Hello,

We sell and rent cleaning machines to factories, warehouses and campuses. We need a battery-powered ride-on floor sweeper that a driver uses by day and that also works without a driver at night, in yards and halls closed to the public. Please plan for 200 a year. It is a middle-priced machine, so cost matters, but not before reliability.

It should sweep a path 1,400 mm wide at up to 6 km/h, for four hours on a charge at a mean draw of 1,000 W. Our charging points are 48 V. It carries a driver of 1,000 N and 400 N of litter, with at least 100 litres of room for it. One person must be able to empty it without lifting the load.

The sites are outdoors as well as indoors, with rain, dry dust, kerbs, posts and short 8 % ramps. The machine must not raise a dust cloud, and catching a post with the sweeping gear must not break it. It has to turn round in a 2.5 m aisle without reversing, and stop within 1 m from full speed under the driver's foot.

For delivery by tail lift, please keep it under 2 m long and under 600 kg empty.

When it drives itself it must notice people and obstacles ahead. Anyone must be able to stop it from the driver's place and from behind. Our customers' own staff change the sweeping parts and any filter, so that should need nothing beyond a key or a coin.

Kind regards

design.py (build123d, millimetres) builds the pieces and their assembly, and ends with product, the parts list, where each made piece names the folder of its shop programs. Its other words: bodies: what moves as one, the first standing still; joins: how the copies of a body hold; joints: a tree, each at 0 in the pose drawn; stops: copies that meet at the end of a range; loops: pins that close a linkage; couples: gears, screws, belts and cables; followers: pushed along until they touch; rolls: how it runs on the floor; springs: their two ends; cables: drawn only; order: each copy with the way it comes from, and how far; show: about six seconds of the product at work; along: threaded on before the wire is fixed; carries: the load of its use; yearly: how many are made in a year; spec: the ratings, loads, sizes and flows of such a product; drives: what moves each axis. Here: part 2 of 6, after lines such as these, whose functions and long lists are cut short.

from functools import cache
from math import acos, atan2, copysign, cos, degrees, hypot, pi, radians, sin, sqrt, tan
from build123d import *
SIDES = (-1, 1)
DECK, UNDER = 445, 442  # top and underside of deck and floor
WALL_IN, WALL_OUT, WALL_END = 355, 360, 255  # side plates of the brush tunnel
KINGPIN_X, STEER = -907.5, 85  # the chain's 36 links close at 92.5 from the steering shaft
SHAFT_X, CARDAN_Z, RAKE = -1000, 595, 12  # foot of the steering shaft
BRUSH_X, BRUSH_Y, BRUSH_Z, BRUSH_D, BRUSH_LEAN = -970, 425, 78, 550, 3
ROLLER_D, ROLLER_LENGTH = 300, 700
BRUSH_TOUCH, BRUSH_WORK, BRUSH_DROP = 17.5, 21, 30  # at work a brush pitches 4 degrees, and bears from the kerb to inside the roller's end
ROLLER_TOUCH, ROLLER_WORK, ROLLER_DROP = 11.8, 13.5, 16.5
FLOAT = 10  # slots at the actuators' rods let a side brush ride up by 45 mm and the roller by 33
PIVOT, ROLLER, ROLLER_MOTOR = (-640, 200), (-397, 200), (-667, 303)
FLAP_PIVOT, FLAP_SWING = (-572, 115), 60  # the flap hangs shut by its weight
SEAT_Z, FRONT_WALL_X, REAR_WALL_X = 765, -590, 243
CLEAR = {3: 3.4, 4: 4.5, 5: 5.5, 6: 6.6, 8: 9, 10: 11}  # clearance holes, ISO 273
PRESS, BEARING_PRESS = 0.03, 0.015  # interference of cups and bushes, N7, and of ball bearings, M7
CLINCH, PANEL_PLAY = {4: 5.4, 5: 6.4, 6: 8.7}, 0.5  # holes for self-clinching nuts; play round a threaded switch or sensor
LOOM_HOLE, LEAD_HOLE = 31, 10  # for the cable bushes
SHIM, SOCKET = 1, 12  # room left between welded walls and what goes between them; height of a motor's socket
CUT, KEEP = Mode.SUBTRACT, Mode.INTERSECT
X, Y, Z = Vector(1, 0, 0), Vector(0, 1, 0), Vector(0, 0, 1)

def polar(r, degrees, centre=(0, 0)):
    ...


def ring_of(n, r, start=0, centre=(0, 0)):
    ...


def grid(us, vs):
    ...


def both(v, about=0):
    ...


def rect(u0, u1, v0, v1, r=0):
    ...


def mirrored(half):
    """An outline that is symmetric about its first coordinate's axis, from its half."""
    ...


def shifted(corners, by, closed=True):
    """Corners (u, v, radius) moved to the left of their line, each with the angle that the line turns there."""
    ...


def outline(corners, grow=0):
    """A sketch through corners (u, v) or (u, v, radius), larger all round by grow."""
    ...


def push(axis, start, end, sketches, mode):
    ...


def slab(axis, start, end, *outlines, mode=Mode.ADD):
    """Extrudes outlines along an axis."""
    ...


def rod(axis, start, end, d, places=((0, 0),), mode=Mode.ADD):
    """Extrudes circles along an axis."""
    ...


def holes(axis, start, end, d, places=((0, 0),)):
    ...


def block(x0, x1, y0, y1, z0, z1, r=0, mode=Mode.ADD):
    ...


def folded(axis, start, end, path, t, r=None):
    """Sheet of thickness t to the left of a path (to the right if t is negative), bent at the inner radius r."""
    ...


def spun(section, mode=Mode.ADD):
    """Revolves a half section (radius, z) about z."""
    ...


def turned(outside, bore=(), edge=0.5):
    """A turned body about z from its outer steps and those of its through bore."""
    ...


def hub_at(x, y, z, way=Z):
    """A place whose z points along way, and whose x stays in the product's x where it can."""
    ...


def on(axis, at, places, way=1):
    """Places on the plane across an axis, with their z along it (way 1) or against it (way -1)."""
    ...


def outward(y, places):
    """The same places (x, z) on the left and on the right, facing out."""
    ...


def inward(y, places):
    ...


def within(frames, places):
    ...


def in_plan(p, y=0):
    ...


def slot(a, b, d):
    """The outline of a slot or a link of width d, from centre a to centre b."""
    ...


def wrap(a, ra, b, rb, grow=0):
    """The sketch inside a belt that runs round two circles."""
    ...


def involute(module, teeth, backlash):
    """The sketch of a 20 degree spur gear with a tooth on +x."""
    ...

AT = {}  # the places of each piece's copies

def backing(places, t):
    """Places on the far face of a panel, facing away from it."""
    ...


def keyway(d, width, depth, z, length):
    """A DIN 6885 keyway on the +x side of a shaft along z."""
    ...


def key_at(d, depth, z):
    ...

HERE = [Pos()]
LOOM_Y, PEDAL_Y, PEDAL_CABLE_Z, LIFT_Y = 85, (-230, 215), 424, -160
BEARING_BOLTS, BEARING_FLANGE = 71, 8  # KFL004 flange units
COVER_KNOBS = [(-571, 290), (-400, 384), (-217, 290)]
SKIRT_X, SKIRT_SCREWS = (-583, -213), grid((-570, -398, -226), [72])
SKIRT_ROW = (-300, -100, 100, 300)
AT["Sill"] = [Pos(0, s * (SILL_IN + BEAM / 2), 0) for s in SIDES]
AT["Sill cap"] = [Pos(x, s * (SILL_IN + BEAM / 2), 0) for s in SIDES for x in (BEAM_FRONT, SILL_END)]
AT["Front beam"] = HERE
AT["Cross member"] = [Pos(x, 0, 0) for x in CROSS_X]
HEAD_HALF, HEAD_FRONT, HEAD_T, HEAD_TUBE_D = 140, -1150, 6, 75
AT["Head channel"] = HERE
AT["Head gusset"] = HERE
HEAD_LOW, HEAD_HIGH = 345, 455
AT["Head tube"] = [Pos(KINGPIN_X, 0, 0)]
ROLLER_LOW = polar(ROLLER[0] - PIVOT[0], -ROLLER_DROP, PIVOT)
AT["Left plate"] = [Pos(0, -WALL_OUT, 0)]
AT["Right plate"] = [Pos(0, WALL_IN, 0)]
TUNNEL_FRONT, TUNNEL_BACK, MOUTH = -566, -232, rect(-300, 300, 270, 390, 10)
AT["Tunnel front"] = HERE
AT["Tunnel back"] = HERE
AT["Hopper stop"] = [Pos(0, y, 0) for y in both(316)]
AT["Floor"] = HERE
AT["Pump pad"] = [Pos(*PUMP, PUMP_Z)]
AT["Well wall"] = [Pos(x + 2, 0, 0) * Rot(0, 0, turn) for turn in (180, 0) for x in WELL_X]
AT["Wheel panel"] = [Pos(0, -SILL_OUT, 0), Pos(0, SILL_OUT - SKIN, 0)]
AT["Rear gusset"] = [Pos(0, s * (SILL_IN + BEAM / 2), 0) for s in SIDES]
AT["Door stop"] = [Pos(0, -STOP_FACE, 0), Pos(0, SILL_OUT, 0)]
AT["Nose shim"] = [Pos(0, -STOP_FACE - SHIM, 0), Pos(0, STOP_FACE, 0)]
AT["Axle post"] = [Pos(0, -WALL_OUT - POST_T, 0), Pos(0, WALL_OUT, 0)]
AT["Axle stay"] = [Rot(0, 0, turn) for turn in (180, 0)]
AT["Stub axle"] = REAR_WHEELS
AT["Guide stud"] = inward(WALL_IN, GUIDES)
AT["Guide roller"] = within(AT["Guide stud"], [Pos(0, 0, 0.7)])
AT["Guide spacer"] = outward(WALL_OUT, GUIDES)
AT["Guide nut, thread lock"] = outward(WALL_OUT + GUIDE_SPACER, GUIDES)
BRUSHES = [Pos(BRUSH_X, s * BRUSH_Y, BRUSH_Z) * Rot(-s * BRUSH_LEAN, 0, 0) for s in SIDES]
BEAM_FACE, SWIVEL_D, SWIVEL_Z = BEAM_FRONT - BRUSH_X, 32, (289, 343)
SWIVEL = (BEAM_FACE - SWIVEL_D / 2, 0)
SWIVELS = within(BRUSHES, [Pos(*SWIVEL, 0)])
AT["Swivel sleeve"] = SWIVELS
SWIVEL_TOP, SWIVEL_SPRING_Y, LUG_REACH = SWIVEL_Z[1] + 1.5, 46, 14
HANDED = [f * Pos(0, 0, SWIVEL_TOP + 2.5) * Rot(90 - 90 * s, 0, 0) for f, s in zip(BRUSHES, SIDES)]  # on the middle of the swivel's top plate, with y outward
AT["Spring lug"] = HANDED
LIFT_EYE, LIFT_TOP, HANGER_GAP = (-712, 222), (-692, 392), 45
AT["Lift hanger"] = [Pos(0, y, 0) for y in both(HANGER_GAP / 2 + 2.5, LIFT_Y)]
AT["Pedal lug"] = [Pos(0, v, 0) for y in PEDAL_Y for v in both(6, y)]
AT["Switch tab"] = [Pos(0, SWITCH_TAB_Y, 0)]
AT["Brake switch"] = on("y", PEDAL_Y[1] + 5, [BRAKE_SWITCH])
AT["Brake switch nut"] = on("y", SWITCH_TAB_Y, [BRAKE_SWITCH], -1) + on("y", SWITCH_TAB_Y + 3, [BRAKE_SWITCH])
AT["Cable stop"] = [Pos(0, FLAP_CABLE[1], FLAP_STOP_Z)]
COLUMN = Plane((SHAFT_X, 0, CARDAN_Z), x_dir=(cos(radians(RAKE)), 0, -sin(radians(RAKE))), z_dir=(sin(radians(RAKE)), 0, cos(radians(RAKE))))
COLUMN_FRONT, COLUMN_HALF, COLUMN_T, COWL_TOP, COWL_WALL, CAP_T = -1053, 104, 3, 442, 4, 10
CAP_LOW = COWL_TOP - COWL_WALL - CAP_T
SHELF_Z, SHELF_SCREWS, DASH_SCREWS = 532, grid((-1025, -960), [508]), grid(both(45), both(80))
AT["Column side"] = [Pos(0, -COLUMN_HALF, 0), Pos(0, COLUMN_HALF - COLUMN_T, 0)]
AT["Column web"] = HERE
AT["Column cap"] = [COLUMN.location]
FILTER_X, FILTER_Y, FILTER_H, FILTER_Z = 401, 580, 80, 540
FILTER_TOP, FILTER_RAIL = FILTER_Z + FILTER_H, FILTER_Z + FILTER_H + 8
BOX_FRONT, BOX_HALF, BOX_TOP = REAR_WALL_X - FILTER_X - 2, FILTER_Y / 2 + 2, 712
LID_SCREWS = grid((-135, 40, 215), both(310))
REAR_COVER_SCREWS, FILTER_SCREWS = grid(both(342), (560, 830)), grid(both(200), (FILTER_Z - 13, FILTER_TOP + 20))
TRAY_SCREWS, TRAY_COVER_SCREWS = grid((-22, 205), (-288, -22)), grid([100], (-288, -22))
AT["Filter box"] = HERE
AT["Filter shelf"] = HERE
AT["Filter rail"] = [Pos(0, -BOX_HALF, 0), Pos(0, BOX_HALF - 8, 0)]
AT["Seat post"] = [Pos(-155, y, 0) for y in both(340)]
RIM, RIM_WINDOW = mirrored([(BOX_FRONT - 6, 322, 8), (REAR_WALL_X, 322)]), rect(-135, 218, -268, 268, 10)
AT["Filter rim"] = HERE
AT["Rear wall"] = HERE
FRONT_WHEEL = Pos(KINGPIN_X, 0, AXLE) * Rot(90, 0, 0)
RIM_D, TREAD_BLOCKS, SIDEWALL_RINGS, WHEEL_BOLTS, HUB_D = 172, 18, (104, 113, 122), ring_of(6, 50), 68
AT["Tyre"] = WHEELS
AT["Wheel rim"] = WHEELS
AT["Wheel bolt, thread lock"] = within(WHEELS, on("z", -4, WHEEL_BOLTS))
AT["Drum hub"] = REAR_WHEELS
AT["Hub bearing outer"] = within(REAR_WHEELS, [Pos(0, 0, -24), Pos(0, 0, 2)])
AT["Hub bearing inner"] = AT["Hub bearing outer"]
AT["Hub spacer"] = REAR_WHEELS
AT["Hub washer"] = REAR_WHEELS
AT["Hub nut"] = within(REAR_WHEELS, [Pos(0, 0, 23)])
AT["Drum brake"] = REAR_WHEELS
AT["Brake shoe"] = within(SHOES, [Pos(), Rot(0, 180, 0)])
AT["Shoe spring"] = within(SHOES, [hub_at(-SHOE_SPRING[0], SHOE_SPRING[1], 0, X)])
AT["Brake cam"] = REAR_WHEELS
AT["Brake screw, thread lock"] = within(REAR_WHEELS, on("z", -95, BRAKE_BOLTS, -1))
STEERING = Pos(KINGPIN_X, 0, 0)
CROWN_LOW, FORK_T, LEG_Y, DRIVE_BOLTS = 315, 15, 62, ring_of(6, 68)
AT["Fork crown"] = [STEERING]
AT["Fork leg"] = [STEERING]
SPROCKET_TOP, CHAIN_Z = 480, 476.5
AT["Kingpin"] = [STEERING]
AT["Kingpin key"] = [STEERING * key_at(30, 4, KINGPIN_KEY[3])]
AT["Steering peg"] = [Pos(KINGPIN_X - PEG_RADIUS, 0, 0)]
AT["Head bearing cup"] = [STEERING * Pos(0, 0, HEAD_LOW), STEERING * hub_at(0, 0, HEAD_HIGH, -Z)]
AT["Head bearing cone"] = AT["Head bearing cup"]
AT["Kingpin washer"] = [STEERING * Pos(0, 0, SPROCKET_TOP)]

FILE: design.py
AT["Kingpin nut, thread lock"] = [STEERING * Pos(0, 0, SPROCKET_TOP + 3)]


def make_traction_drive():
    with BuildPart() as drive:
        turned([(90, -156, -138), (110, -138, -LEG_Y), (152, -LEG_Y, -44), (132, -44, -25)], edge=2)
        rod("y", 0, 54, 14, [(0, -146)])  # its socket
        holes("z", -LEG_Y, -46, 8, DRIVE_BOLTS)
        holes("z", -45, -25, 60.4)
    return drive.part


AT["Traction drive"] = [FRONT_WHEEL]


def make_traction_output():
    with BuildPart() as output:
        turned([(60, -44.8, -24), (124, -24, -10), (HUB_D, -10, 2)])
        holes("z", -24, -10, 10, WHEEL_BOLTS)
    return output.part


AT["Traction output"] = [FRONT_WHEEL]
AT["Drive bolt, thread lock"] = within([FRONT_WHEEL], on("z", -LEG_Y - FORK_T, DRIVE_BOLTS, -1))


# ---------------------------------------------------------------- steering
CHAIN_PITCH, CHAIN_PLATE, BIG_TEETH, SMALL_TEETH = 12.7, 11.8, 30, 10  # ISO 606 08B
MODULE, GEAR_TEETH, PINION_TEETH, BACKLASH, GEAR_Z, GEAR_WIDTH = 2, 44, 18, 0.25, 498, 12
SERVO_Y = MODULE * (GEAR_TEETH + PINION_TEETH) / 2
LOWER, SERVO, CARDAN = Pos(SHAFT_X, 0, 0), Pos(SHAFT_X, SERVO_Y, 0), Pos(SHAFT_X, 0, CARDAN_Z)
SPROCKET_PIN, GEAR_PIN, YOKE_PIN = 490, 517, 30


def pitch_radius(teeth):
    return CHAIN_PITCH / sin(pi / teeth) / 2


def sprocket_teeth(teeth):
    r, step = pitch_radius(teeth), 360 / teeth
    slab("z", CHAIN_Z - 3.5, CHAIN_Z + 3.5, [c for k in range(teeth) for c in (polar(r + 3, step * (k - 0.08)), polar(r + 3, step * (k + 0.08)), (*polar(r - 7.5, step * (k + 0.5)), 3))])


def make_kingpin_sprocket():
    with BuildPart() as sprocket:
        sprocket_teeth(BIG_TEETH)
        rod("z", HEAD_HIGH, CHAIN_Z, 46)
        holes("z", HEAD_HIGH, SPROCKET_TOP, 30)
        block(0, 18.3, -4, 4, HEAD_HIGH, SPROCKET_TOP, mode=CUT)
    return sprocket.part


AT["Kingpin sprocket"] = [STEERING]


def make_shaft_sprocket():
    with BuildPart() as sprocket:
        sprocket_teeth(SMALL_TEETH)
        rod("z", CHAIN_Z, CHAIN_Z + 9.5, 25.5)  # the hub is relieved for the chain's plates, ISO 606
        rod("z", CHAIN_Z + 9.5, GEAR_Z, 30)
        holes("z", CHAIN_Z - 4, GEAR_Z, 20)
        holes("y", -16, 16, 6, [(0, SPROCKET_PIN)])
    return sprocket.part


AT["Shaft sprocket"] = [LOWER]


def make_chain():
    with BuildPart() as chain:
        a, b = ((SHAFT_X, 0), pitch_radius(SMALL_TEETH)), ((KINGPIN_X, 0), pitch_radius(BIG_TEETH))
        for z in (CHAIN_Z + 4.5, CHAIN_Z - 5.25):  # 7.75 between the inner plates
            push("z", z - 1, z + 1, [wrap(*a, *b, CHAIN_PLATE / 2)], Mode.ADD)
            push("z", z - 1, z + 1, [wrap(*a, *b, -CHAIN_PLATE / 2)], CUT)
        lean = degrees(acos((a[1] - b[1]) / (KINGPIN_X - SHAFT_X)))
        rollers = [polar(CHAIN_PITCH * k, lean - 90, polar(a[1], lean, a[0])) for k in (1.6, 2.6, 3.6)]
        rod("z", CHAIN_Z - 5, CHAIN_Z + 4, 8.5, mirrored(rollers))
    return chain.part


AT["Chain"] = HERE


def make_flange_housing():
    with BuildPart() as housing:
        push("z", 0, BEARING_FLANGE, [wrap((0, 0), 27, (s * BEARING_BOLTS / 2, 0), 9.5) for s in SIDES], Mode.ADD)
        rod("z", 0, 17, 52)
        holes("z", 0, 17, 28.6)
        holes("z", 0, BEARING_FLANGE, CLEAR[8], grid(both(BEARING_BOLTS / 2), [0]))
    return housing.part


QUARTER = Rot(0, 0, 90)
FLANGE_UNITS = [LOWER * Pos(0, 0, UNDER) * QUARTER, LOWER * Pos(0, 0, SHELF_Z), COLUMN.location * hub_at(0, 0, CAP_LOW, -Z) * QUARTER, *inward(WALL_IN, [PIVOT])]
AT["Flange housing"] = FLANGE_UNITS


SET_SCREW = hub_at(14, 0, 19.8, X)


def make_flange_inner_ring():
    with BuildPart() as ring:
        spun(rect(10, 14, 1, 23))
        holes(Plane(SET_SCREW), -6, 0, 4)
    return ring.part


AT["Flange inner ring"] = FLANGE_UNITS
AT["Set screw, thread lock"] = within(FLANGE_UNITS, [SET_SCREW])
FLANGE_HOLES, FLANGE_WALLS = grid(both(BEARING_BOLTS / 2), [0]), {1: HEAD_T, 2: 4, 4: 5, 5: 5}  # the units that are bolted through, and their walls
AT["Flange screw, thread lock"] = within(FLANGE_UNITS[2:3], on("z", BEARING_FLANGE, FLANGE_HOLES))
AT["Flange bolt"] = [FLANGE_UNITS[k - 1] * p for k, t in FLANGE_WALLS.items() for p in on("z", -t, FLANGE_HOLES, -1)]
AT["Flange nut"] = [FLANGE_UNITS[k - 1] * p for k in FLANGE_WALLS for p in on("z", BEARING_FLANGE, FLANGE_HOLES)]


LOWER_SHAFT, LOWER_PINS = [(20, UNDER - 2, CARDAN_Z - 19)], (SPROCKET_PIN, GEAR_PIN, CARDAN_Z - YOKE_PIN)


def make_lower_shaft():
    with BuildPart() as shaft:
        turned(LOWER_SHAFT)
        holes("y", -10, 10, 6, grid([0], LOWER_PINS))
    return shaft.part


AT["Lower shaft"] = [LOWER]


def gear_blank(teeth, hub, bore):
    return [(MODULE * (teeth + 2), GEAR_Z, GEAR_Z + GEAR_WIDTH), (hub, GEAR_Z + GEAR_WIDTH, GEAR_Z + 26)], [(bore, GEAR_Z, GEAR_Z + 26)]


GEAR, PINION = gear_blank(GEAR_TEETH, 32, 20), gear_blank(PINION_TEETH, 28, 14)


def make_gear(blank, teeth, pin):
    with BuildPart() as gear:
        turned(*blank)
        push("z", GEAR_Z, GEAR_Z + 26, [involute(MODULE, teeth, BACKLASH)], KEEP)
        holes("y", -20, 20, pin, [(0, GEAR_PIN)])
    return gear.part


AT["Steering gear"] = [LOWER]
AT["Servo pinion"] = [SERVO]


SERVO_SCREWS, SHELF_HALF = grid(both(22), both(22)), COLUMN_HALF - COLUMN_T - SHIM


def make_steering_shelf():
    with BuildPart() as shelf:
        half = SHELF_HALF
        folded("x", COLUMN_FRONT + 8, -945, [(-half, 495), (-half, SHELF_Z), (half, SHELF_Z), (half, 495)], -4, 4)
        holes("z", SHELF_Z - 4, SHELF_Z, 24, [(SHAFT_X, 0)])
        holes("z", SHELF_Z - 4, SHELF_Z, 42.1, [(SHAFT_X, SERVO_Y)])
        holes("z", SHELF_Z - 4, SHELF_Z, CLEAR[5], [(SHAFT_X + u, SERVO_Y + v) for u, v in SERVO_SCREWS])
        holes("z", SHELF_Z - 4, SHELF_Z, CLEAR[8], grid(both(BEARING_BOLTS / 2, SHAFT_X), [0]))
        holes("y", -half, half, CLINCH[6], SHELF_SCREWS)
    return shelf.part


AT["Steering shelf"] = HERE
AT["Shelf shim"] = outward(SHELF_HALF, SHELF_SCREWS)
AT["Shelf screw, thread lock"] = outward(COLUMN_HALF, SHELF_SCREWS)


def make_steering_servo():
    with BuildPart() as servo:
        rod("z", SHELF_Z - 3, SHELF_Z, 42)
        block(-30, 30, -30, 30, SHELF_Z, SHELF_Z + 12, 4)
        rod("z", SHELF_Z, SHELF_Z + 75, 58)
        block(-30, 30, -30, 30, SHELF_Z + 75, SHELF_Z + 175, 6)
        block(30, 42, -10, 10, SHELF_Z + 140, SHELF_Z + 165)
        holes("z", SHELF_Z - 3, SHELF_Z + 20, 14.2)
        holes("z", SHELF_Z, SHELF_Z + 10, 5, SERVO_SCREWS)
    return servo.part


AT["Steering servo"] = [SERVO]


def make_pinned_shaft(d, start, end, pin, at):
    with BuildPart() as shaft:
        turned([(d, start, end)])
        holes("y", -d, d, pin, [(0, at)])
    return shaft.part


AT["Servo shaft"] = [SERVO]
AT["Servo screw, thread lock"] = within([SERVO], on("z", SHELF_Z - 4, SERVO_SCREWS, -1))
AT["Pinion pin"] = [SERVO * hub_at(0, 0, GEAR_PIN, -Y)]


def make_yoke():
    with BuildPart() as yoke:
        turned([(32, -39, -16)])
        for side in SIDES:
            slab("y", side * 11, side * 15, [(-6, -17), (6, -17), (6, 6, 6), (-6, 6, 6)])
        holes("y", -16, 16, 8.1)
        holes("z", -39, -19, 20)
        holes("y", -16, 16, 6, [(0, -YOKE_PIN)])
    return yoke.part


def make_cardan_cross():
    with BuildPart() as cross:
        block(-7, 7, -7, 7, -6, 6)
        for axis in "xy":
            rod(axis, -15, 15, 8)
            rod(axis, -10.9, 10.9, 11)
    return cross.part


UPPER_YOKE = COLUMN.location * QUARTER * Rot(180, 0, 0)
AT["Yoke"] = [CARDAN, UPPER_YOKE]
AT["Cardan cross"] = [COLUMN.location]

WHEEL_SEAT, HAND_WHEEL_D, HAND_WHEEL_S = 470, 300, 550
UPPER_SHAFT = [(20, 19, WHEEL_SEAT), (16, WHEEL_SEAT, WHEEL_SEAT + 29), (12, WHEEL_SEAT + 29, WHEEL_SEAT + 49)]  # thread M12
UPPER_KEY = (16, 5, 3, WHEEL_SEAT + 15, 20)


def make_upper_shaft():
    with BuildPart() as shaft:
        turned(UPPER_SHAFT)
        keyway(*UPPER_KEY)
        holes("x", -10, 10, 6, [(0, YOKE_PIN)])
    return shaft.part


AT["Upper shaft"] = [COLUMN.location]
AT["Steering pin"] = [*within([LOWER], on("y", 0, grid([0], LOWER_PINS), -1)), COLUMN.location * hub_at(0, 0, YOKE_PIN, X)]
AT["Hand wheel key"] = [COLUMN.location * key_at(16, 3, UPPER_KEY[3])]


def make_hand_wheel():
    with BuildPart() as wheel:
        r, low = HAND_WHEEL_D / 2 - 12, COWL_TOP + 5
        spun(rect(*both(12, r), *both(12, HAND_WHEEL_S), 11))
        spun([(11, low), (26, low), (27, 495), (36, 525, 4), (16, 528), (16, WHEEL_SEAT + 30), (8, WHEEL_SEAT + 30), (8, WHEEL_SEAT), (11, WHEEL_SEAT)])
        for turn in (180, 50, -50):
            slab(Plane.XZ.rotated((0, 0, turn)), -12, 12, [(22, 488), (r - 4, HAND_WHEEL_S - 8), (r - 4, HAND_WHEEL_S + 3), (22, 503)])
        block(0, 10.3, -2.5, 2.5, WHEEL_SEAT, WHEEL_SEAT + 30, mode=CUT)
        knob = polar(r, -68)
        rod("z", HAND_WHEEL_S + 4, HAND_WHEEL_S + 20, 14, [knob])
        revolve(Pos(*knob, HAND_WHEEL_S) * Plane.XZ.location * outline([(0, 16), (9, 16), (18, 22, 10), (18, 50, 15), (0, 50)]), Axis((*knob, 0), Z))
    return wheel.part


AT["Hand wheel"] = [COLUMN.location]
AT["Hand wheel washer"] = [COLUMN.location * Pos(0, 0, WHEEL_SEAT + 30)]
AT["Hand wheel nut"] = [COLUMN.location * Pos(0, 0, WHEEL_SEAT + 32.5)]


# ---------------------------------------------------------------- side brushes
DISC_D, DISC_LOW, DISC_TOP, TUFTS, DISC_BOLTS, SEAT_PLATE = 290, 115, 135, 48, ring_of(3, 40, 60), 170
GEARBOX_BOLTS = grid(both(36.8), both(36.8))  # 90 mm square flange, holes on a circle of 104


def make_bristles():
    with BuildPart() as bristles:
        fan = lambda r, z, depth: Plane.XY.offset(z) * outline([polar(r - depth * (k % 3 == 2), 360 * (k // 3 + (0, 0.55, 0.78)[k % 3]) / TUFTS) for k in range(3 * TUFTS)])
        loft([fan(BRUSH_D / 2, 0, 22), fan(DISC_D / 2 - 2, DISC_LOW, 12)], ruled=True)
        spun([(0, 0), (BRUSH_D / 2 - 60, 0), (DISC_D / 2 - 38, DISC_LOW), (0, DISC_LOW)], CUT)
    return bristles.part


AT["Bristles"] = BRUSHES


def make_brush_disc():
    with BuildPart() as disc:
        spun([(10, DISC_LOW), (DISC_D / 2, DISC_LOW), (DISC_D / 2 - 9, DISC_TOP - 2, 8), (70, DISC_TOP), (10, DISC_TOP)])
        holes("z", DISC_LOW, DISC_TOP, CLEAR[8], DISC_BOLTS)
    return disc.part


AT["Brush disc"] = BRUSHES


HUB_FLANGE = 12
BRUSH_HUB = [(100, DISC_TOP, DISC_TOP + HUB_FLANGE), (32, DISC_TOP + HUB_FLANGE, 160)], [(15, DISC_TOP, 160)]


def make_brush_hub():
    with BuildPart() as hub:
        turned(*BRUSH_HUB)
        block(0, 9.8, -2.5, 2.5, DISC_TOP, 160, mode=CUT)
        holes("z", DISC_TOP, DISC_TOP + HUB_FLANGE, 8, DISC_BOLTS)
    return hub.part


AT["Brush hub"] = BRUSHES
AT["Brush knob"] = within(BRUSHES, on("z", DISC_LOW, DISC_BOLTS, -1))
AT["Brush washer"] = within(BRUSHES, [hub_at(0, 0, DISC_TOP, -Z)])
AT["Brush screw, thread lock"] = within(BRUSHES, [hub_at(0, 0, DISC_TOP - 1.6, -Z)])


def make_brush_motor():
    with BuildPart() as motor:
        block(-45, 45, -45, 45, SEAT_PLATE, SEAT_PLATE + 65, 6)
        turned([(40, SEAT_PLATE - 4, SEAT_PLATE), (82, SEAT_PLATE, SEAT_PLATE + 160)], edge=2)
        rod("x", 0, 41 + SOCKET, 16, [(0, 300)])
        holes("z", SEAT_PLATE - 4, SEAT_PLATE + 25, 20.2)
        holes("z", SEAT_PLATE, SEAT_PLATE + 14, 6, GEARBOX_BOLTS)
    return motor.part


AT["Brush motor"] = [f * Rot(0, 0, -90 * s) for f, s in zip(BRUSHES, SIDES)]  # its socket faces inward


def make_brush_shaft():
    with BuildPart() as shaft:
        turned([(15, DISC_TOP + 0.5, 160), (20, 160, SEAT_PLATE + 24.8)])
        block(0, 9.5, -2.5, 2.5, DISC_TOP + 3, 157)
        holes("z", DISC_TOP, DISC_TOP + 18, 6)
    return shaft.part


AT["Brush shaft"] = BRUSHES
AT["Gearbox screw, thread lock"] = within(BRUSHES, on("z", SEAT_PLATE - 5, GEARBOX_BOLTS, -1))


# The motor's plate hangs on an arm and a link, which keep it nearly level. They hang on a swivel, which a spring holds out:
# struck, the brush swings in until its disc is inside the body's line
ARM_PIVOT, ARM_NOSE, LINK_PIVOT, LINK_NOSE, ARM_EYE, RAM_EYE = (235, 150), (65, 190), (235, 207), (65, 260), (190, 175), (140, 324)
CHEEK_GAP, SLEEVE_D, SWING_IN = 22, 25, 21
HANGER_PLACES = within(BRUSHES, [Pos(0, y, 0) for y in both(HANGER_GAP / 2 + 2.5)])
SWIVEL_FOOT, SWIVEL_SPRING_X = SWIVEL_Z[0] - 1.5, 90


def make_arm_hanger():
    with BuildPart() as hanger:
        top, edge = SWIVEL_TOP + 5, SWIVEL[0] + 5
        slab("y", -2.5, 2.5, [(edge, top), (124, top, 10), (124, 310, 15), (164, 274, 30), (218, 190, 40), (218, 134, 15), (249, 134, 15), (249, 214, 20), (edge, 278, 8)])
        holes("y", -3, 3, 12.2, [ARM_PIVOT])
        holes("y", -3, 3, 8.3, [RAM_EYE, LINK_PIVOT])
    return hanger.part


AT["Arm hanger"] = HANGER_PLACES


def make_swivel_top():
    with BuildPart() as top:
        half, reach = HANGER_GAP / 2, SWIVEL_D / 2
        crown = reach * tan(radians(SWING_IN / 2))  # the heel's two flats meet the beam at the ends of the swing
        heel = [(BEAM_FACE - (half - crown) * tan(radians(SWING_IN)), -half), (BEAM_FACE - 0.3, -crown), (BEAM_FACE, half)]
        near, far = both(9, SWIVEL_SPRING_Y)
        horn = [(122, half), (SWIVEL_SPRING_X, half + 4, 6), (SWIVEL_SPRING_X, far, 4), (SWIVEL_SPRING_X - 16, far, 6), (SWIVEL_SPRING_X - 16, 10, 15), (160, 0, 20), (170, -half)]
        slab("z", -2.5, 2.5, heel + horn)
        holes("z", -3, 3, 12.2, [SWIVEL])
        holes("z", -3, 3, 5, [(SWIVEL_SPRING_X - 6, SWIVEL_SPRING_Y)])
    return top.part


AT["Swivel top"] = HANDED


def make_swivel_foot():
    with BuildPart() as foot:
        slab("z", -5, 0, mirrored([(-19, HANGER_GAP / 2), (5, HANGER_GAP / 2), (14, 6, 6)]))
        holes("z", -5, 0, 12.2)
    return foot.part


AT["Swivel foot"] = within(SWIVELS, [Pos(0, 0, SWIVEL_FOOT)])
AT["Swivel bush"] = within(SWIVELS, [Pos(0, 0, SWIVEL_Z[1]), hub_at(0, 0, SWIVEL_Z[0], -Z)])
SWIVEL_GRIP = SWIVEL_TOP - SWIVEL_FOOT + 10.4
AT["Swivel pin"] = within(SWIVELS, [Pos(0, 0, SWIVEL_TOP + 5)])
AT["Swivel clip"] = backing(AT["Swivel pin"], SWIVEL_GRIP)
SWIVEL_SPRING_D, SWIVEL_SPRING_WIRE, SWIVEL_SPRING_FITTED = 18, 2.5, BEAM_FACE - LUG_REACH - SWIVEL_SPRING_X
AT["Swivel spring"] = within(HANDED, [hub_at(SWIVEL_SPRING_X, SWIVEL_SPRING_Y, 0, X)])


def make_arm_plate():
    with BuildPart() as plate:
        slab("z", SEAT_PLATE - 5, SEAT_PLATE, mirrored([(-50, 50, 10), (55, 50, 10), (84, 32, 4), (84, 19, 2), (52, 19, 4)]))
        holes("z", SEAT_PLATE - 5, SEAT_PLATE, 40.4)
        holes("z", SEAT_PLATE - 5, SEAT_PLATE, CLEAR[6], GEARBOX_BOLTS)
    return plate.part


AT["Arm plate"] = BRUSHES


def make_plate_ear():
    with BuildPart() as ear:
        top = LINK_NOSE[1] + 13
        slab("y", -2.5, 2.5, [(48, SEAT_PLATE), (83, SEAT_PLATE), (83, 205, 30), (77, top, 11), (53, top, 11), (48, 205, 30)])
        holes("y", -3, 3, 12.2, [ARM_NOSE])
        holes("y", -3, 3, 8.3, [LINK_NOSE])
    return ear.part


AT["Plate ear"] = HANGER_PLACES


def toward(a, b, distance):
    return polar(distance, degrees(atan2(b[1] - a[1], b[0] - a[0])), a)


ARM_SLOT = ARM_EYE, toward(ARM_EYE, RAM_EYE, -FLOAT)


def make_arm_cheek():
    with BuildPart() as cheek:
        slab("y", -2.5, 2.5, slot(ARM_PIVOT, ARM_NOSE, 34))
        push("y", -2.5, 2.5, [wrap(ARM_EYE, 13, toward(ARM_PIVOT, ARM_NOSE, d), 14) for d in (18, 90)], Mode.ADD)
        holes("y", -3, 3, SLEEVE_D + 0.3, [ARM_PIVOT, ARM_NOSE])
        slab("y", -3, 3, slot(*ARM_SLOT, 8.3), mode=CUT)
    return cheek.part


AT["Arm cheek"] = within(BRUSHES, [Pos(0, y, 0) for y in both(CHEEK_GAP / 2 + 2.5)])


ARM_SLEEVE = [(SLEEVE_D, -21, 21)], [(14 - PRESS, -21, 21)]
ARM_AXES = within(BRUSHES, on("y", 0, [ARM_PIVOT, ARM_NOSE]))
AT["Arm sleeve"] = ARM_AXES
AT["Arm bush"] = within(ARM_AXES, [Pos(0, 0, 21), hub_at(0, 0, -21, -Z)])


def pins_from_outside(y, *places):
    return [f * p for f, s in zip(BRUSHES, SIDES) for p in on("y", s * y, places, s)]


HANGER_GRIP, CHEEK_GRIP, LINK_GRIP = HANGER_GAP + 10.4, CHEEK_GAP + 10.4, 10.7
AT["Arm pin"] = pins_from_outside(HANGER_GAP / 2 + 5, ARM_PIVOT, ARM_NOSE)
AT["Arm clip"] = within(backing(AT["Arm pin"], HANGER_GRIP), [Rot(0, 0, 180)])
LINK_FACE = HANGER_GAP / 2 + 10.3


def make_arm_link():
    with BuildPart() as link:
        slab("y", -2.5, 2.5, slot(LINK_PIVOT, LINK_NOSE, 22))
        holes("y", -3, 3, 8.3, [LINK_PIVOT, LINK_NOSE])
    return link.part


AT["Arm link"] = [f * Pos(0, s * (LINK_FACE - 2.5), 0) for f, s in zip(BRUSHES, SIDES)]
AT["Link pin"] = pins_from_outside(LINK_FACE, LINK_PIVOT, LINK_NOSE)
AT["Link clip"] = backing(AT["Link pin"], LINK_GRIP)


# Three lift actuators, each from its top eye along its z to the rod's eye
def ram_place(top, eye, motor_side):
    way = Vector(eye[0] - top[0], 0, eye[1] - top[1]).normalized()
    return Plane((top[0], 0, top[1]), x_dir=Y.cross(way) * motor_side, z_dir=way).location


def span(a, b):
    return hypot(a[0] - b[0], a[1] - b[1])


def swung(p, centre, angle):
    """Where a point (x, z) goes as it turns about +y."""
    return polar(span(p, centre), degrees(atan2(p[1] - centre[1], p[0] - centre[0])) - angle, centre)


RAMS = [*within(BRUSHES, [ram_place(RAM_EYE, ARM_EYE, 1)]), Pos(0, LIFT_Y, 0) * ram_place(LIFT_TOP, LIFT_EYE, -1)]
RAM_LENGTHS = [span(RAM_EYE, ARM_EYE)] * 2 + [span(LIFT_TOP, LIFT_EYE)]


def strokes(brush_drop, roller_drop):
    """How far a side actuator extends, and the roller's retracts, to lower their arms by these angles."""
    return (round(span(RAM_EYE, swung(ARM_EYE, ARM_PIVOT, -brush_drop)) - RAM_LENGTHS[0], 1),
            round(RAM_LENGTHS[2] - span(LIFT_TOP, swung(LIFT_EYE, PIVOT, roller_drop)), 1))


SIDE_STROKE, LIFT_STROKE = strokes(BRUSH_DROP, ROLLER_DROP)
SIDE_WORK, LIFT_WORK = strokes(BRUSH_WORK, ROLLER_WORK)
SIDE_TOUCH, LIFT_TOUCH = strokes(BRUSH_TOUCH, ROLLER_TOUCH)


def make_actuator():
    with BuildPart() as actuator:
        rod("y", -22, 22, 20)
        block(-9, 9, -22, 22, 0, 14)
        block(-19, 57, -21, 21, 12, 45, 14)
        rod("z", 45, 115, 28)
        rod("z", 45, 105, 36, [(38, 0)])
        rod("z", 12 - SOCKET, 12, 14, [(40, 0)])
        holes("z", 48, 115, 20.2)
        holes("y", -22, 22, 8.1)
    return actuator.part


AT["Actuator"] = RAMS


def make_actuator_rod():
    with BuildPart() as ram:
        turned([(20, -100, 10)], edge=1)
        holes("y", -10, 10, 8.1)
    return ram.part


AT["Actuator rod"] = [p * Pos(0, 0, length) for p, length in zip(RAMS, RAM_LENGTHS)]
AT["Top pin"] = pins_from_outside(HANGER_GAP / 2 + 5, RAM_EYE) + on("y", LIFT_Y - HANGER_GAP / 2 - 5, [LIFT_TOP], -1)
AT["Top clip"] = backing(AT["Top pin"], HANGER_GRIP)
AT["Rod pin"] = pins_from_outside(CHEEK_GAP / 2 + 5, ARM_EYE) + on("y", LIFT_Y - CHEEK_GAP / 2 - 5, [LIFT_EYE], -1)
AT["Rod clip"] = backing(AT["Rod pin"], CHEEK_GRIP)


# ---------------------------------------------------------------- main roller
ARM_Y, ARM_T, SHAFT_END, BELT_Y = 366, 8, 402, 403
CROSS_SHAFT = hub_at(PIVOT[0], 0, PIVOT[1], Y)  # its z is the product's y
CROSS_KEY, CROSS_PINS = (20, 6, 3.5, -384, 25), (LIFT_Y + 25, 388)
ROLLER_ENDS, ROLLER_AXIS = outward(0, [ROLLER]), hub_at(ROLLER[0], 0, ROLLER[1], Y)
BELT_LINE, TAKE_UP = degrees(atan2(ROLLER[1] - ROLLER_MOTOR[1], ROLLER[0] - ROLLER_MOTOR[0])), 16  # the motor slides so far each way, to fit and tension the belt
MOTOR_AXIS, MOTOR_BOLTS = hub_at(ROLLER_MOTOR[0], 0, ROLLER_MOTOR[1], Y), ring_of(4, 42, 45 - BELT_LINE)
GUARD_SCREWS, GUARD_SPACER = [toward(ROLLER_MOTOR, ROLLER, 56), (-495, 218)], 65


def make_cross_shaft():
    """Bright bar, h9, as flange units with set screws take it."""
    with BuildPart() as shaft:
        rod("z", 1 - SHAFT_END, SHAFT_END, 20)
        keyway(*CROSS_KEY)
        holes("x", -10, 10, 6, grid([0], CROSS_PINS))
        holes("z", -SHAFT_END, 25 - SHAFT_END, 8)
    return shaft.part


AT["Cross shaft"] = [CROSS_SHAFT]
AT["Arm key"] = [CROSS_SHAFT * key_at(20, 3.5, CROSS_KEY[3])]
AT["Cross pin"] = within([CROSS_SHAFT], on("x", 0, grid([0], CROSS_PINS), -1))


def collar(length):
    return [(32, 0, length)], [(20, 0, length)]


def make_pinned_collar(length, pin):
    with BuildPart() as hub:
        turned(*collar(length))
        holes("x", -16, 16, 6, [(0, pin)])
    return hub.part


ARM_HUB, LEVER_HUB = SHAFT_END - ARM_Y, 55
AT["Drive arm hub"] = [CROSS_SHAFT * Pos(0, 0, ARM_Y)]
AT["Lever hub"] = [CROSS_SHAFT * Pos(0, 0, LIFT_Y - 20)]


def make_idler_arm_hub():
    with BuildPart() as hub:
        turned(*collar(ARM_HUB))
        block(0, 12.8, -3, 3, 0, ARM_HUB, mode=CUT)
    return hub.part


AT["Idler arm hub"] = [CROSS_SHAFT * Pos(0, 0, -SHAFT_END)]
AT["Arm knob"] = on("y", -SHAFT_END, [PIVOT], -1)


LIFT_SLOT = LIFT_EYE, toward(LIFT_EYE, LIFT_TOP, FLOAT)


def make_lift_lever():
    with BuildPart() as lever:
        push("y", -2.5, 2.5, [wrap(PIVOT, 26, toward(*LIFT_SLOT, FLOAT / 2), 17)], Mode.ADD)
        holes("y", -3, 3, 32.3, [PIVOT])
        slab("y", -3, 3, slot(*LIFT_SLOT, 8.3), mode=CUT)
    return lever.part


AT["Lift lever"] = [Pos(0, y, 0) for y in both(CHEEK_GAP / 2 + 2.5, LIFT_Y)]


def roller_arm():
    push("y", 0, ARM_T, [wrap(PIVOT, 27, ROLLER, 42)], Mode.ADD)
    slab("y", 0, ARM_T, slot(ROLLER, swung(ROLLER, PIVOT, -ROLLER_DROP), 84))  # a lobe covers the wall's slot as the roller goes down
    holes("y", 0, ARM_T, 32.3, [PIVOT])
    holes("y", 0, ARM_T, 60.3, [ROLLER])


def make_idler_arm():
    with BuildPart() as arm:
        roller_arm()
    return arm.part


AT["Idler arm"] = [Pos(0, -ARM_Y - ARM_T, 0)]


def along_belt(u, v):
    """A place u from the motor toward the roller, and v above that line."""
    return polar(v, BELT_LINE + 90, polar(u, BELT_LINE, ROLLER_MOTOR))


def make_drive_arm():
    with BuildPart() as arm:
        push("y", 0, ARM_T, [wrap(PIVOT, 26, ROLLER_MOTOR, 40)], Mode.ADD)
        slab("y", 0, ARM_T, [(*along_belt(u, v), 12) for u, v, _ in rect(-58, 66, -42, 42)])
        roller_arm()
        take_up = lambda p, d: slot(polar(TAKE_UP, BELT_LINE, p), polar(-TAKE_UP, BELT_LINE, p), d)
        slab("y", 0, ARM_T, take_up(ROLLER_MOTOR, 36), *[take_up(p, CLEAR[6]) for p in ring_of(4, 42, 45 + BELT_LINE, ROLLER_MOTOR)], mode=CUT)
        holes("y", 0, ARM_T, 6, GUARD_SCREWS)
    return arm.part


AT["Drive arm"] = [Pos(0, ARM_Y, 0)]


ROLLER_BOSS = [(60, 346, 386)], [(47 - BEARING_PRESS, 346, 360), (41, 360, 372), (47 - BEARING_PRESS, 372, 386)]  # seats for 6204
SPINDLE = [(50, 312, 343), (27, 343, 346), (20, 346, 412), (12, 412, 436)]  # thread M12
SPINDLE_KEY, DOG_Y = (20, 6, 3.5, 399, 20), 325
BEARING_SPACER, IDLER_SPACER = ([(27, 360, 372)], [(20.2, 360, 372)]), ([(27, 386, 413)], [(20.2, 386, 413)])
AT["Roller boss"] = ROLLER_ENDS
AT["Roller bearing outer"] = within(ROLLER_ENDS, [Pos(0, 0, 346), Pos(0, 0, 372)])
AT["Roller bearing inner"] = AT["Roller bearing outer"]
AT["Bearing spacer"] = ROLLER_ENDS + outward(-6, [PIVOT])
AT["Idler spacer"] = ROLLER_ENDS[:1]


def make_spindle():
    with BuildPart() as spindle:
        turned(SPINDLE)
        keyway(*SPINDLE_KEY)
        holes("x", -25, 25, 8, [(0, DOG_Y)])
    return spindle.part


AT["Spindle"] = ROLLER_ENDS
AT["Drive dog"] = within(ROLLER_ENDS, [hub_at(0, 0, DOG_Y, X)])
AT["Pulley key"] = [ROLLER_AXIS * key_at(20, 3.5, SPINDLE_KEY[3])]
AT["Spindle washer"] = outward(413, [ROLLER])
AT["Spindle nut"] = outward(419, [ROLLER])


CORE_D, ROWS, ROW_TWIST = 110, 8, 35


def make_roller_core():
    with BuildPart() as core:
        turned([(CORE_D, -342, 342)], [(50.4, -342, -311), (40, -311, 311), (50.4, 311, 342)], 2)
        for side in SIDES:
            block(-32, 32, -4.2, 4.2, side * 318, side * 342, mode=CUT)
    return core.part


AT["Roller core"] = [ROLLER_AXIS]


def make_roller_bristles():
    with BuildPart() as bristles:
        row = lambda k: [polar(r, 360 * k / ROWS + t) for r, t in ((CORE_D / 2 + 4, -8), (ROLLER_D / 2, -4), (ROLLER_D / 2, 4), (CORE_D / 2 + 4, 8))]
        star = outline([p for k in range(ROWS) for p in row(k)])
        for side in SIDES:
            add(Solid.extrude_linear_with_rotation(star, (0, 0, 0), (0, 0, side * ROLLER_LENGTH / 2), side * ROW_TWIST))
        holes("z", -ROLLER_LENGTH, ROLLER_LENGTH, CORE_D)
    return bristles.part


AT["Roller bristles"] = [ROLLER_AXIS]


BIG_PULLEY, SMALL_PULLEY, MOTOR_PIN = 152, 56, 386
DATUM_WIDTH, DATUM_DEPTH, GROOVE_DEPTH, GROOVE_ANGLE = 8.5, 2, 11, {SMALL_PULLEY: 34, BIG_PULLEY: 38}  # SPZ grooves, ISO 4183
BELT_TOP, BELT_BOTTOM, BELT_HEIGHT = 9.7, 4.5, 8  # one section for all of its bends
ROLLER_PULLEY = [(27.5, 386, 389), (45, 389, 394), (BIG_PULLEY, 394, 413)], [(20, 386, 413)]
MOTOR_PULLEY = [(28, 378, 394), (SMALL_PULLEY, 394, 413)], [(14, 378, 413)]


def groove_width(d, depth):
    return DATUM_WIDTH - 2 * (depth - DATUM_DEPTH) * tan(radians(GROOVE_ANGLE[d] / 2))


def vee(d, depth):
    """The half section of a V groove on an outer diameter."""
    return [(d / 2 - k, BELT_Y + s * groove_width(d, k) / 2) for k, s in ((0, -1), (0, 1), (depth, 1), (depth, -1))]


def make_roller_pulley():
    with BuildPart() as pulley:
        turned(*ROLLER_PULLEY)
        spun(vee(BIG_PULLEY, GROOVE_DEPTH), CUT)
        block(0, 12.8, -3, 3, 386, 413, mode=CUT)
    return pulley.part


AT["Roller pulley"] = [ROLLER_AXIS]


def make_motor_pulley():
    with BuildPart() as pulley:
        turned(*MOTOR_PULLEY)
        spun(vee(SMALL_PULLEY, GROOVE_DEPTH), CUT)
        holes("y", -14, 14, 5, [(0, MOTOR_PIN)])
    return pulley.part


AT["Motor pulley"] = [MOTOR_AXIS]


def make_belt():
    with BuildPart() as belt:
        path = Plane.XZ.offset(-BELT_Y) * wrap(ROLLER_MOTOR, SMALL_PULLEY / 2, ROLLER, BIG_PULLEY / 2).outer_wire()
        start = Plane(path @ 0, x_dir=(path @ 0) - Vector(ROLLER_MOTOR[0], BELT_Y, ROLLER_MOTOR[1]), z_dir=path % 0)
        sweep(start * outline(mirrored([(0, BELT_TOP / 2), (-BELT_HEIGHT, BELT_BOTTOM / 2)])), path)
    return belt.part


AT["Belt"] = HERE


GUARD_Y, GUARD_T, GUARD_DEPTH = ARM_Y + ARM_T + GUARD_SPACER, 1.5, 58


def make_belt_guard():
    with BuildPart() as guard:
        centres = span(ROLLER_MOTOR, ROLLER)
        edge = [along_belt(u, v) for u, v in mirrored([(-48, -14), (-28, -36), (centres + 20, -85), (centres + 82, -36)])]
        slab("y", GUARD_Y, GUARD_Y + GUARD_T, [c[:2] for c in shifted(edge, 4)])
        for a, b in zip(edge, edge[1:] + edge[:1]):
            side = Plane(in_plan(a, GUARD_Y), x_dir=Y.cross(Vector(in_plan(b)) - Vector(in_plan(a))), z_dir=Vector(in_plan(b)) - Vector(in_plan(a)))
            folded(side, 2.5, span(a, b) - 2.5, [(-10, 0), (0, 0), (0, -GUARD_DEPTH)], GUARD_T)
        holes("y", GUARD_Y, GUARD_Y + GUARD_T, CLEAR[6], GUARD_SCREWS)
    return guard.part


AT["Belt guard"] = HERE
AT["Guard spacer"] = on("y", ARM_Y + ARM_T, GUARD_SCREWS)
AT["Guard screw, thread lock"] = on("y", GUARD_Y + GUARD_T, GUARD_SCREWS)


def make_roller_motor():
    with BuildPart() as motor:
        turned([(20, ARM_Y - 190 - SOCKET, ARM_Y - 190), (96, ARM_Y - 190, ARM_Y - 170), (110, ARM_Y - 170, ARM_Y)], edge=2)
        holes("z", ARM_Y - 30, ARM_Y, 14.2)
        holes("z", ARM_Y - 14, ARM_Y, 6, MOTOR_BOLTS)
    return motor.part


AT["Roller motor"] = [MOTOR_AXIS]
AT["Roller motor shaft"] = [MOTOR_AXIS]
AT["Pulley pin"] = [MOTOR_AXIS * hub_at(0, 0, MOTOR_PIN, Y)]
AT["Motor screw, thread lock"] = within([MOTOR_AXIS], on("z", ARM_Y + ARM_T, MOTOR_BOLTS))


def make_tunnel_cover():
    with BuildPart() as cover:
        slab("y", -WALL_OUT - 3, -WALL_OUT, [(SKIRT_X[0], 50, 5), (-205, 50, 5), (-205, 398, 90), (SKIRT_X[0], 398, 90)])
        slab("y", -WALL_OUT - 3, -WALL_OUT, slot(ROLLER, ROLLER_LOW, 68), slot(FLAP_PIVOT, (SKIRT_X[0] - 10, FLAP_PIVOT[1]), 17), mode=CUT)
        holes("y", -WALL_OUT - 3, -WALL_OUT, CLEAR[6], COVER_KNOBS)
        holes("y", -WALL_OUT - 3, -WALL_OUT, CLINCH[6], SKIRT_SCREWS)
    return cover.part


AT["Tunnel cover"] = HERE
AT["Cover knob"] = on("y", -WALL_OUT - 3, COVER_KNOBS, -1)


# ---------------------------------------------------------------- skirts and front flap
RUBBER_T, STRIP_T, STRIP_WIDTH, SKIRT_LOW = 4, 3, 22, 3


def make_strip(t, half, below, above, row):
    """A rubber skirt or its clamp strip, with its row of screws along x."""
    with BuildPart() as strip:
        block(-half, half, -below, above, 0, t, 2)
        holes("z", 0, t, CLEAR[6], grid(row, [0]))
    return strip.part

SIDE_ROW, SIDE_HALF = [x - SKIRT_SCREWS[1][0] for x, _ in SKIRT_SCREWS], (SKIRT_X[1] - SKIRT_X[0]) / 2
SKIRT_Z, FLAP_FACE = SKIRT_SCREWS[0][1], -575
SIDE_SKIRTS = [Plane((SKIRT_SCREWS[1][0], y, SKIRT_Z), x_dir=X * -s, z_dir=Y * s).location for s, y in ((-1, -WALL_OUT - 3), (1, WALL_OUT))]
CROSS_SKIRTS = [Plane((x, 0, SKIRT_Z), x_dir=Y * s, z_dir=X * s).location for s, x in ((1, FLAP_FACE), (-1, TUNNEL_BACK - 3))]
AT["Side skirt"] = SIDE_SKIRTS
AT["Side strip"] = within(SIDE_SKIRTS, [Pos(0, 0, RUBBER_T)])
AT["Left skirt screw"] = on("y", -WALL_OUT - 3 - RUBBER_T - STRIP_T, SKIRT_SCREWS, -1)
AT["Left skirt nut"] = on("y", -WALL_OUT, SKIRT_SCREWS)
AT["Right skirt screw"] = on("y", WALL_OUT + RUBBER_T + STRIP_T, SKIRT_SCREWS)
AT["Cross skirt"] = CROSS_SKIRTS
AT["Cross strip"] = within(CROSS_SKIRTS, [Pos(0, 0, RUBBER_T)])
AT["Cross skirt screw"] = within(CROSS_SKIRTS, on("z", RUBBER_T + STRIP_T, grid(SKIRT_ROW, [0])))
AT["Cross skirt nut"] = backing(AT["Cross skirt screw"], STRIP_T + RUBBER_T + 3)

FLAP_HALF, LUG_T, FLAP_GRIP, FLAP_EYE = WALL_IN - 6, 4, 12, (FLAP_PIVOT[0] - 21, FLAP_PIVOT[1] - 10)


def make_flap_carrier():
    with BuildPart() as carrier:
        half = [(FLAP_HALF, 58), (FLAP_HALF, 104), (FLAP_HALF - 8, 104), (FLAP_HALF - 8, FLAP_PIVOT[1] + 3)]  # notched for the pins
        slab("x", FLAP_FACE - 3, FLAP_FACE, half + [(-y, z) for y, z in half[::-1]])
        holes("x", FLAP_FACE - 3, FLAP_FACE, CLINCH[6], grid(SKIRT_ROW, [SKIRT_Z]))
    return carrier.part


AT["Flap carrier"] = HERE


def make_flap_lug():
    with BuildPart() as lug:
        push("y", 0, LUG_T, [wrap(FLAP_PIVOT, 10, FLAP_EYE, 8)], Mode.ADD)
        slab("y", 0, LUG_T, [FLAP_EYE, (FLAP_FACE - 7, 66), (FLAP_FACE, 66), (FLAP_FACE, FLAP_PIVOT[1])])
        holes("y", 0, LUG_T, 8.3, [FLAP_PIVOT])
        holes("y", 0, LUG_T, 5.5, [FLAP_EYE])
    return lug.part


AT["Flap lug"] = [Pos(0, -FLAP_HALF - LUG_T, 0), Pos(0, FLAP_HALF, 0)]
AT["Flap pin"] = outward(WALL_OUT, [FLAP_PIVOT])
AT["Flap clip"] = within(backing(AT["Flap pin"], FLAP_GRIP), [Rot(0, 0, 180)])


# ---------------------------------------------------------------- filter, shaker and fan
GASKET_T, GASKET_GAP = 3, 2  # spacers stop the squeeze of the foam
LID_Z, FAN, SCROLL_H = BOX_TOP + 3 + GASKET_GAP, (70, 130), 70
LID_TOP = LID_Z + 3
SCROLL_TOP, FAN_AXIS = LID_TOP + SCROLL_H, Pos(*FAN, 0)
SCROLL_BOLTS, FAN_BOLTS = [(-60, 258), (-60, 20), (190, 10), (208, 150)], ring_of(4, 35, 45)
BUFFERS, BUFFER_H, SHAKER_FLOAT = grid((-105, -25), both(210)), 30, 4.5


def make_filter():
    with BuildPart() as panel:
        block(REAR_WALL_X - FILTER_X, REAR_WALL_X, *both(FILTER_Y / 2), FILTER_Z, FILTER_TOP, 3)
        edge = FILTER_Y / 2 - 20
        pleats = [rect(*both(3, x), *ys) for x in range(-130, 220, 14) for ys in ((-edge, -180), both(168), (180, edge))]  # two ribs bear the shaker
        slab("z", FILTER_Z + 6, FILTER_TOP, *pleats, mode=CUT)
        folded("z", FILTER_Z + 28, FILTER_Z + 53, [(REAR_WALL_X - 1, -80), (REAR_WALL_X + 3, -70), (REAR_WALL_X + 3, 70), (REAR_WALL_X - 1, 80)], -1.5)  # its pull strap, lying flat
    return panel.part


AT["Filter"] = HERE


FILTER_DOOR, FILTER_DOOR_X = rect(-306, 306, FILTER_Z - 25, FILTER_TOP + 32, 8), REAR_WALL_X + 3 + GASKET_GAP


def make_filter_door():
    with BuildPart() as door:
        slab("x", FILTER_DOOR_X, FILTER_DOOR_X + 3, FILTER_DOOR)
        holes("x", FILTER_DOOR_X, FILTER_DOOR_X + 3, CLEAR[6], FILTER_SCREWS)
    return door.part


AT["Filter door"] = HERE
AT["Filter knob"] = on("x", FILTER_DOOR_X + 3, FILTER_SCREWS)


def make_filter_wedge():
    # As the door is drawn shut, it goes in under the rail and presses the filter's near end down
    with BuildPart() as wedge:
        x = FILTER_DOOR_X
        slab("y", -4, 4, [(x, FILTER_TOP), (x - 22, FILTER_TOP), (x - 44, FILTER_TOP + 4), (x - 44, FILTER_RAIL - 1), (x - 36, FILTER_RAIL), (x, FILTER_RAIL)])
    return wedge.part


AT["Filter wedge"] = [Pos(0, y, 0) for y in both(FILTER_Y / 2 - 4)]


def make_seal(axis, start, t, outer, window, spacers=()):
    """A frame of soft foam, at its free thickness."""
    with BuildPart() as seal:
        slab(axis, start, start + t, outer)
        slab(axis, start, start + t, window, mode=CUT)
        if spacers:
            holes(axis, start, start + t, 12, spacers)
    return seal.part


AT["Door gasket"] = HERE
AT["Lid gasket"] = HERE
AT["Gasket spacer"] = on("x", REAR_WALL_X + 3, FILTER_SCREWS) + on("z", BOX_TOP + 3, LID_SCREWS)


SHAKER_LEAD = (-110, -60)


def make_filter_lid():
    with BuildPart() as lid:
        slab("z", LID_Z, LID_TOP, RIM)
        holes("z", LID_Z, LID_TOP, 130, [FAN])
        holes("z", LID_Z, LID_TOP, CLEAR[6], LID_SCREWS)
        holes("z", LID_Z, LID_TOP, CLINCH[6], SCROLL_BOLTS + BUFFERS + TRAY_SCREWS + TRAY_COVER_SCREWS)
        holes("z", LID_Z, LID_TOP, LEAD_HOLE, [SHAKER_LEAD])
    return lid.part


AT["Filter lid"] = HERE
AT["Lid screw, thread lock"] = on("z", LID_TOP, LID_SCREWS)


def make_scroll():
    with BuildPart() as scroll:
        spiral = [(172, 160), (-145, 160, 145), (-145, -130, 130), (122, -130, 118), (122, 38, 3), (172, 38)]
        folded("z", LID_TOP, SCROLL_TOP, [(FAN[0] + u, FAN[1] + v, *r) for u, v, *r in spiral], -1.5)
    return scroll.part


AT["Scroll"] = HERE


def make_scroll_plate():
    with BuildPart() as plate:
        block(-82, REAR_WALL_X - 1, -8, 298, SCROLL_TOP, SCROLL_TOP + 3, 15)
        holes("z", SCROLL_TOP, SCROLL_TOP + 3, 24, [FAN])
        holes("z", SCROLL_TOP, SCROLL_TOP + 3, CLEAR[6], SCROLL_BOLTS)
        holes("z", SCROLL_TOP, SCROLL_TOP + 3, CLEAR[5], ring_of(4, 35, 45, FAN))
    return plate.part


AT["Scroll plate"] = HERE
AT["Scroll spacer"] = on("z", LID_TOP, SCROLL_BOLTS)
AT["Scroll bolt, thread lock"] = on("z", SCROLL_TOP + 3, SCROLL_BOLTS)


def make_fan_motor():
    with BuildPart() as motor:
        turned([(90, SCROLL_TOP + 3, SCROLL_TOP + 120)], edge=3)
        rod("x", -45 - SOCKET, 0, 16, [(0, SCROLL_TOP + 36)])
        holes("z", SCROLL_TOP, SCROLL_TOP + 30, 16.2)
        holes("z", SCROLL_TOP, SCROLL_TOP + 15, 5, FAN_BOLTS)
    return motor.part


AT["Fan motor"] = [FAN_AXIS]
AT["Fan motor screw, thread lock"] = within([FAN_AXIS], on("z", SCROLL_TOP, FAN_BOLTS, -1))


def make_fan_shaft():
    with BuildPart() as shaft:
        turned([(12, SCROLL_TOP - 29.5, SCROLL_TOP - 6), (16, SCROLL_TOP - 6, SCROLL_TOP + 29.8)])
        block(5, 7, -7, 7, SCROLL_TOP - 30, SCROLL_TOP - 6, mode=CUT)
        holes("z", SCROLL_TOP - 30, SCROLL_TOP - 16, 5)
    return shaft.part


AT["Fan shaft"] = [FAN_AXIS]


def make_impeller():
    # Seen from above it turns clockwise, the way that the scroll widens; its blades trail
    with BuildPart() as impeller:
        low, high = LID_TOP + 3, SCROLL_TOP - 6
        spun([(0, high), (110, high), (110, high - 2), (13, high - 2), (13, high - 24), (0, high - 24)])
        spun(rect(66, 110, low, low + 2))
        slab("z", low + 2, high - 2, *[[polar(r, 40 * k + t) for r, t in ((67, 0), (90, 22), (109, 34), (109, 32.5), (90, 20), (68, -2))] for k in range(9)])
        push("z", high - 24, high, [Face(Wire.make_circle(6)) & outline(rect(-7, 5, -7, 7))], CUT)
    return impeller.part


AT["Impeller"] = [FAN_AXIS]
AT["Impeller washer"] = [FAN_AXIS * hub_at(0, 0, SCROLL_TOP - 30, -Z)]
AT["Impeller screw, thread lock"] = [FAN_AXIS * hub_at(0, 0, SCROLL_TOP - 31.2, -Z)]


# The plate lies on the filter's ribs by its weight, and is free to hop on four spacers under the buffers
SHAKER_LOW, SHAKER_X, BUFFER_LOW, SHAKER_SPACER = FILTER_TOP, -65, LID_Z - BUFFER_H, 3 + 2 * SHAKER_FLOAT
SHAKER_FEET, SHAKER_AXIS = grid(both(38, SHAKER_X), (-70, -10)), hub_at(SHAKER_X, 0, SHAKER_LOW + 38, Y)


def make_shaker_plate():
    with BuildPart() as plate:
        top = BUFFER_LOW - SHAKER_FLOAT - 3
        folded("x", -125, 5, [(-230, top), (-185, top), (-185, SHAKER_LOW), (185, SHAKER_LOW), (185, top), (230, top)], 3)
        folded("y", -176, 176, [(0, SHAKER_LOW), (14, SHAKER_LOW), (40, SHAKER_LOW + 14)], 3)  # a lip leads the filter in
        holes("z", SHAKER_LOW, SHAKER_LOW + 3, 64, grid([SHAKER_X], both(128)))
        holes("z", SHAKER_LOW, SHAKER_LOW + 3, 5, SHAKER_FEET)
        holes("z", top, top + 3, 10.5, BUFFERS)
    return plate.part


AT["Shaker plate"] = HERE


def make_buffer():
    with BuildPart() as buffer:
        turned([(20, -BUFFER_H, 0), (6, 0, 8)])
        holes("z", -BUFFER_H, 9 - BUFFER_H, 6)
    return buffer.part


AT["Buffer"] = on("z", LID_Z, BUFFERS)
AT["Shaker spacer"] = on("z", BUFFER_LOW, BUFFERS, -1)
AT["Shaker washer"] = on("z", BUFFER_LOW - SHAKER_SPACER, BUFFERS, -1)
AT["Buffer screw, thread lock"] = within(AT["Shaker washer"], [Pos(0, 0, 1.6)])


def make_shaker_motor():
    with BuildPart() as motor:
        rod("y", -85, 5, 60, [(SHAKER_X, SHAKER_LOW + 38)])
        block(*both(46, SHAKER_X), -80, 0, SHAKER_LOW + 3, SHAKER_LOW + 8, 4)
        block(*both(18, SHAKER_X), -80, 0, SHAKER_LOW + 8, SHAKER_LOW + 20)
        holes("y", -15, 5, 10.2, [(SHAKER_X, SHAKER_LOW + 38)])
        holes("z", SHAKER_LOW, SHAKER_LOW + 8, CLEAR[5], SHAKER_FEET)
    return motor.part


AT["Shaker motor"] = HERE
AT["Shaker shaft"] = [SHAKER_AXIS]
AT["Shaker stud"] = on("z", SHAKER_LOW, SHAKER_FEET)
AT["Shaker nut"] = on("z", SHAKER_LOW + 8, SHAKER_FEET)


ECCENTRIC_D, ECCENTRIC_THROW, ECCENTRIC_Z, ECCENTRIC_PIN = 45, 9, (8, 28), 4  # 220 N at 3000 rpm, seven times the weight of plate and motor


def make_eccentric():
    with BuildPart() as eccentric:
        rod("z", *ECCENTRIC_Z, ECCENTRIC_D, [(0, ECCENTRIC_THROW)])
        holes("z", *ECCENTRIC_Z, 10)
        holes("y", -ECCENTRIC_D, ECCENTRIC_D, ECCENTRIC_PIN, [(0, 18)])
    return eccentric.part


AT["Eccentric"] = [SHAKER_AXIS]
AT["Eccentric pin"] = [SHAKER_AXIS * hub_at(0, ECCENTRIC_THROW, 18, Y)]
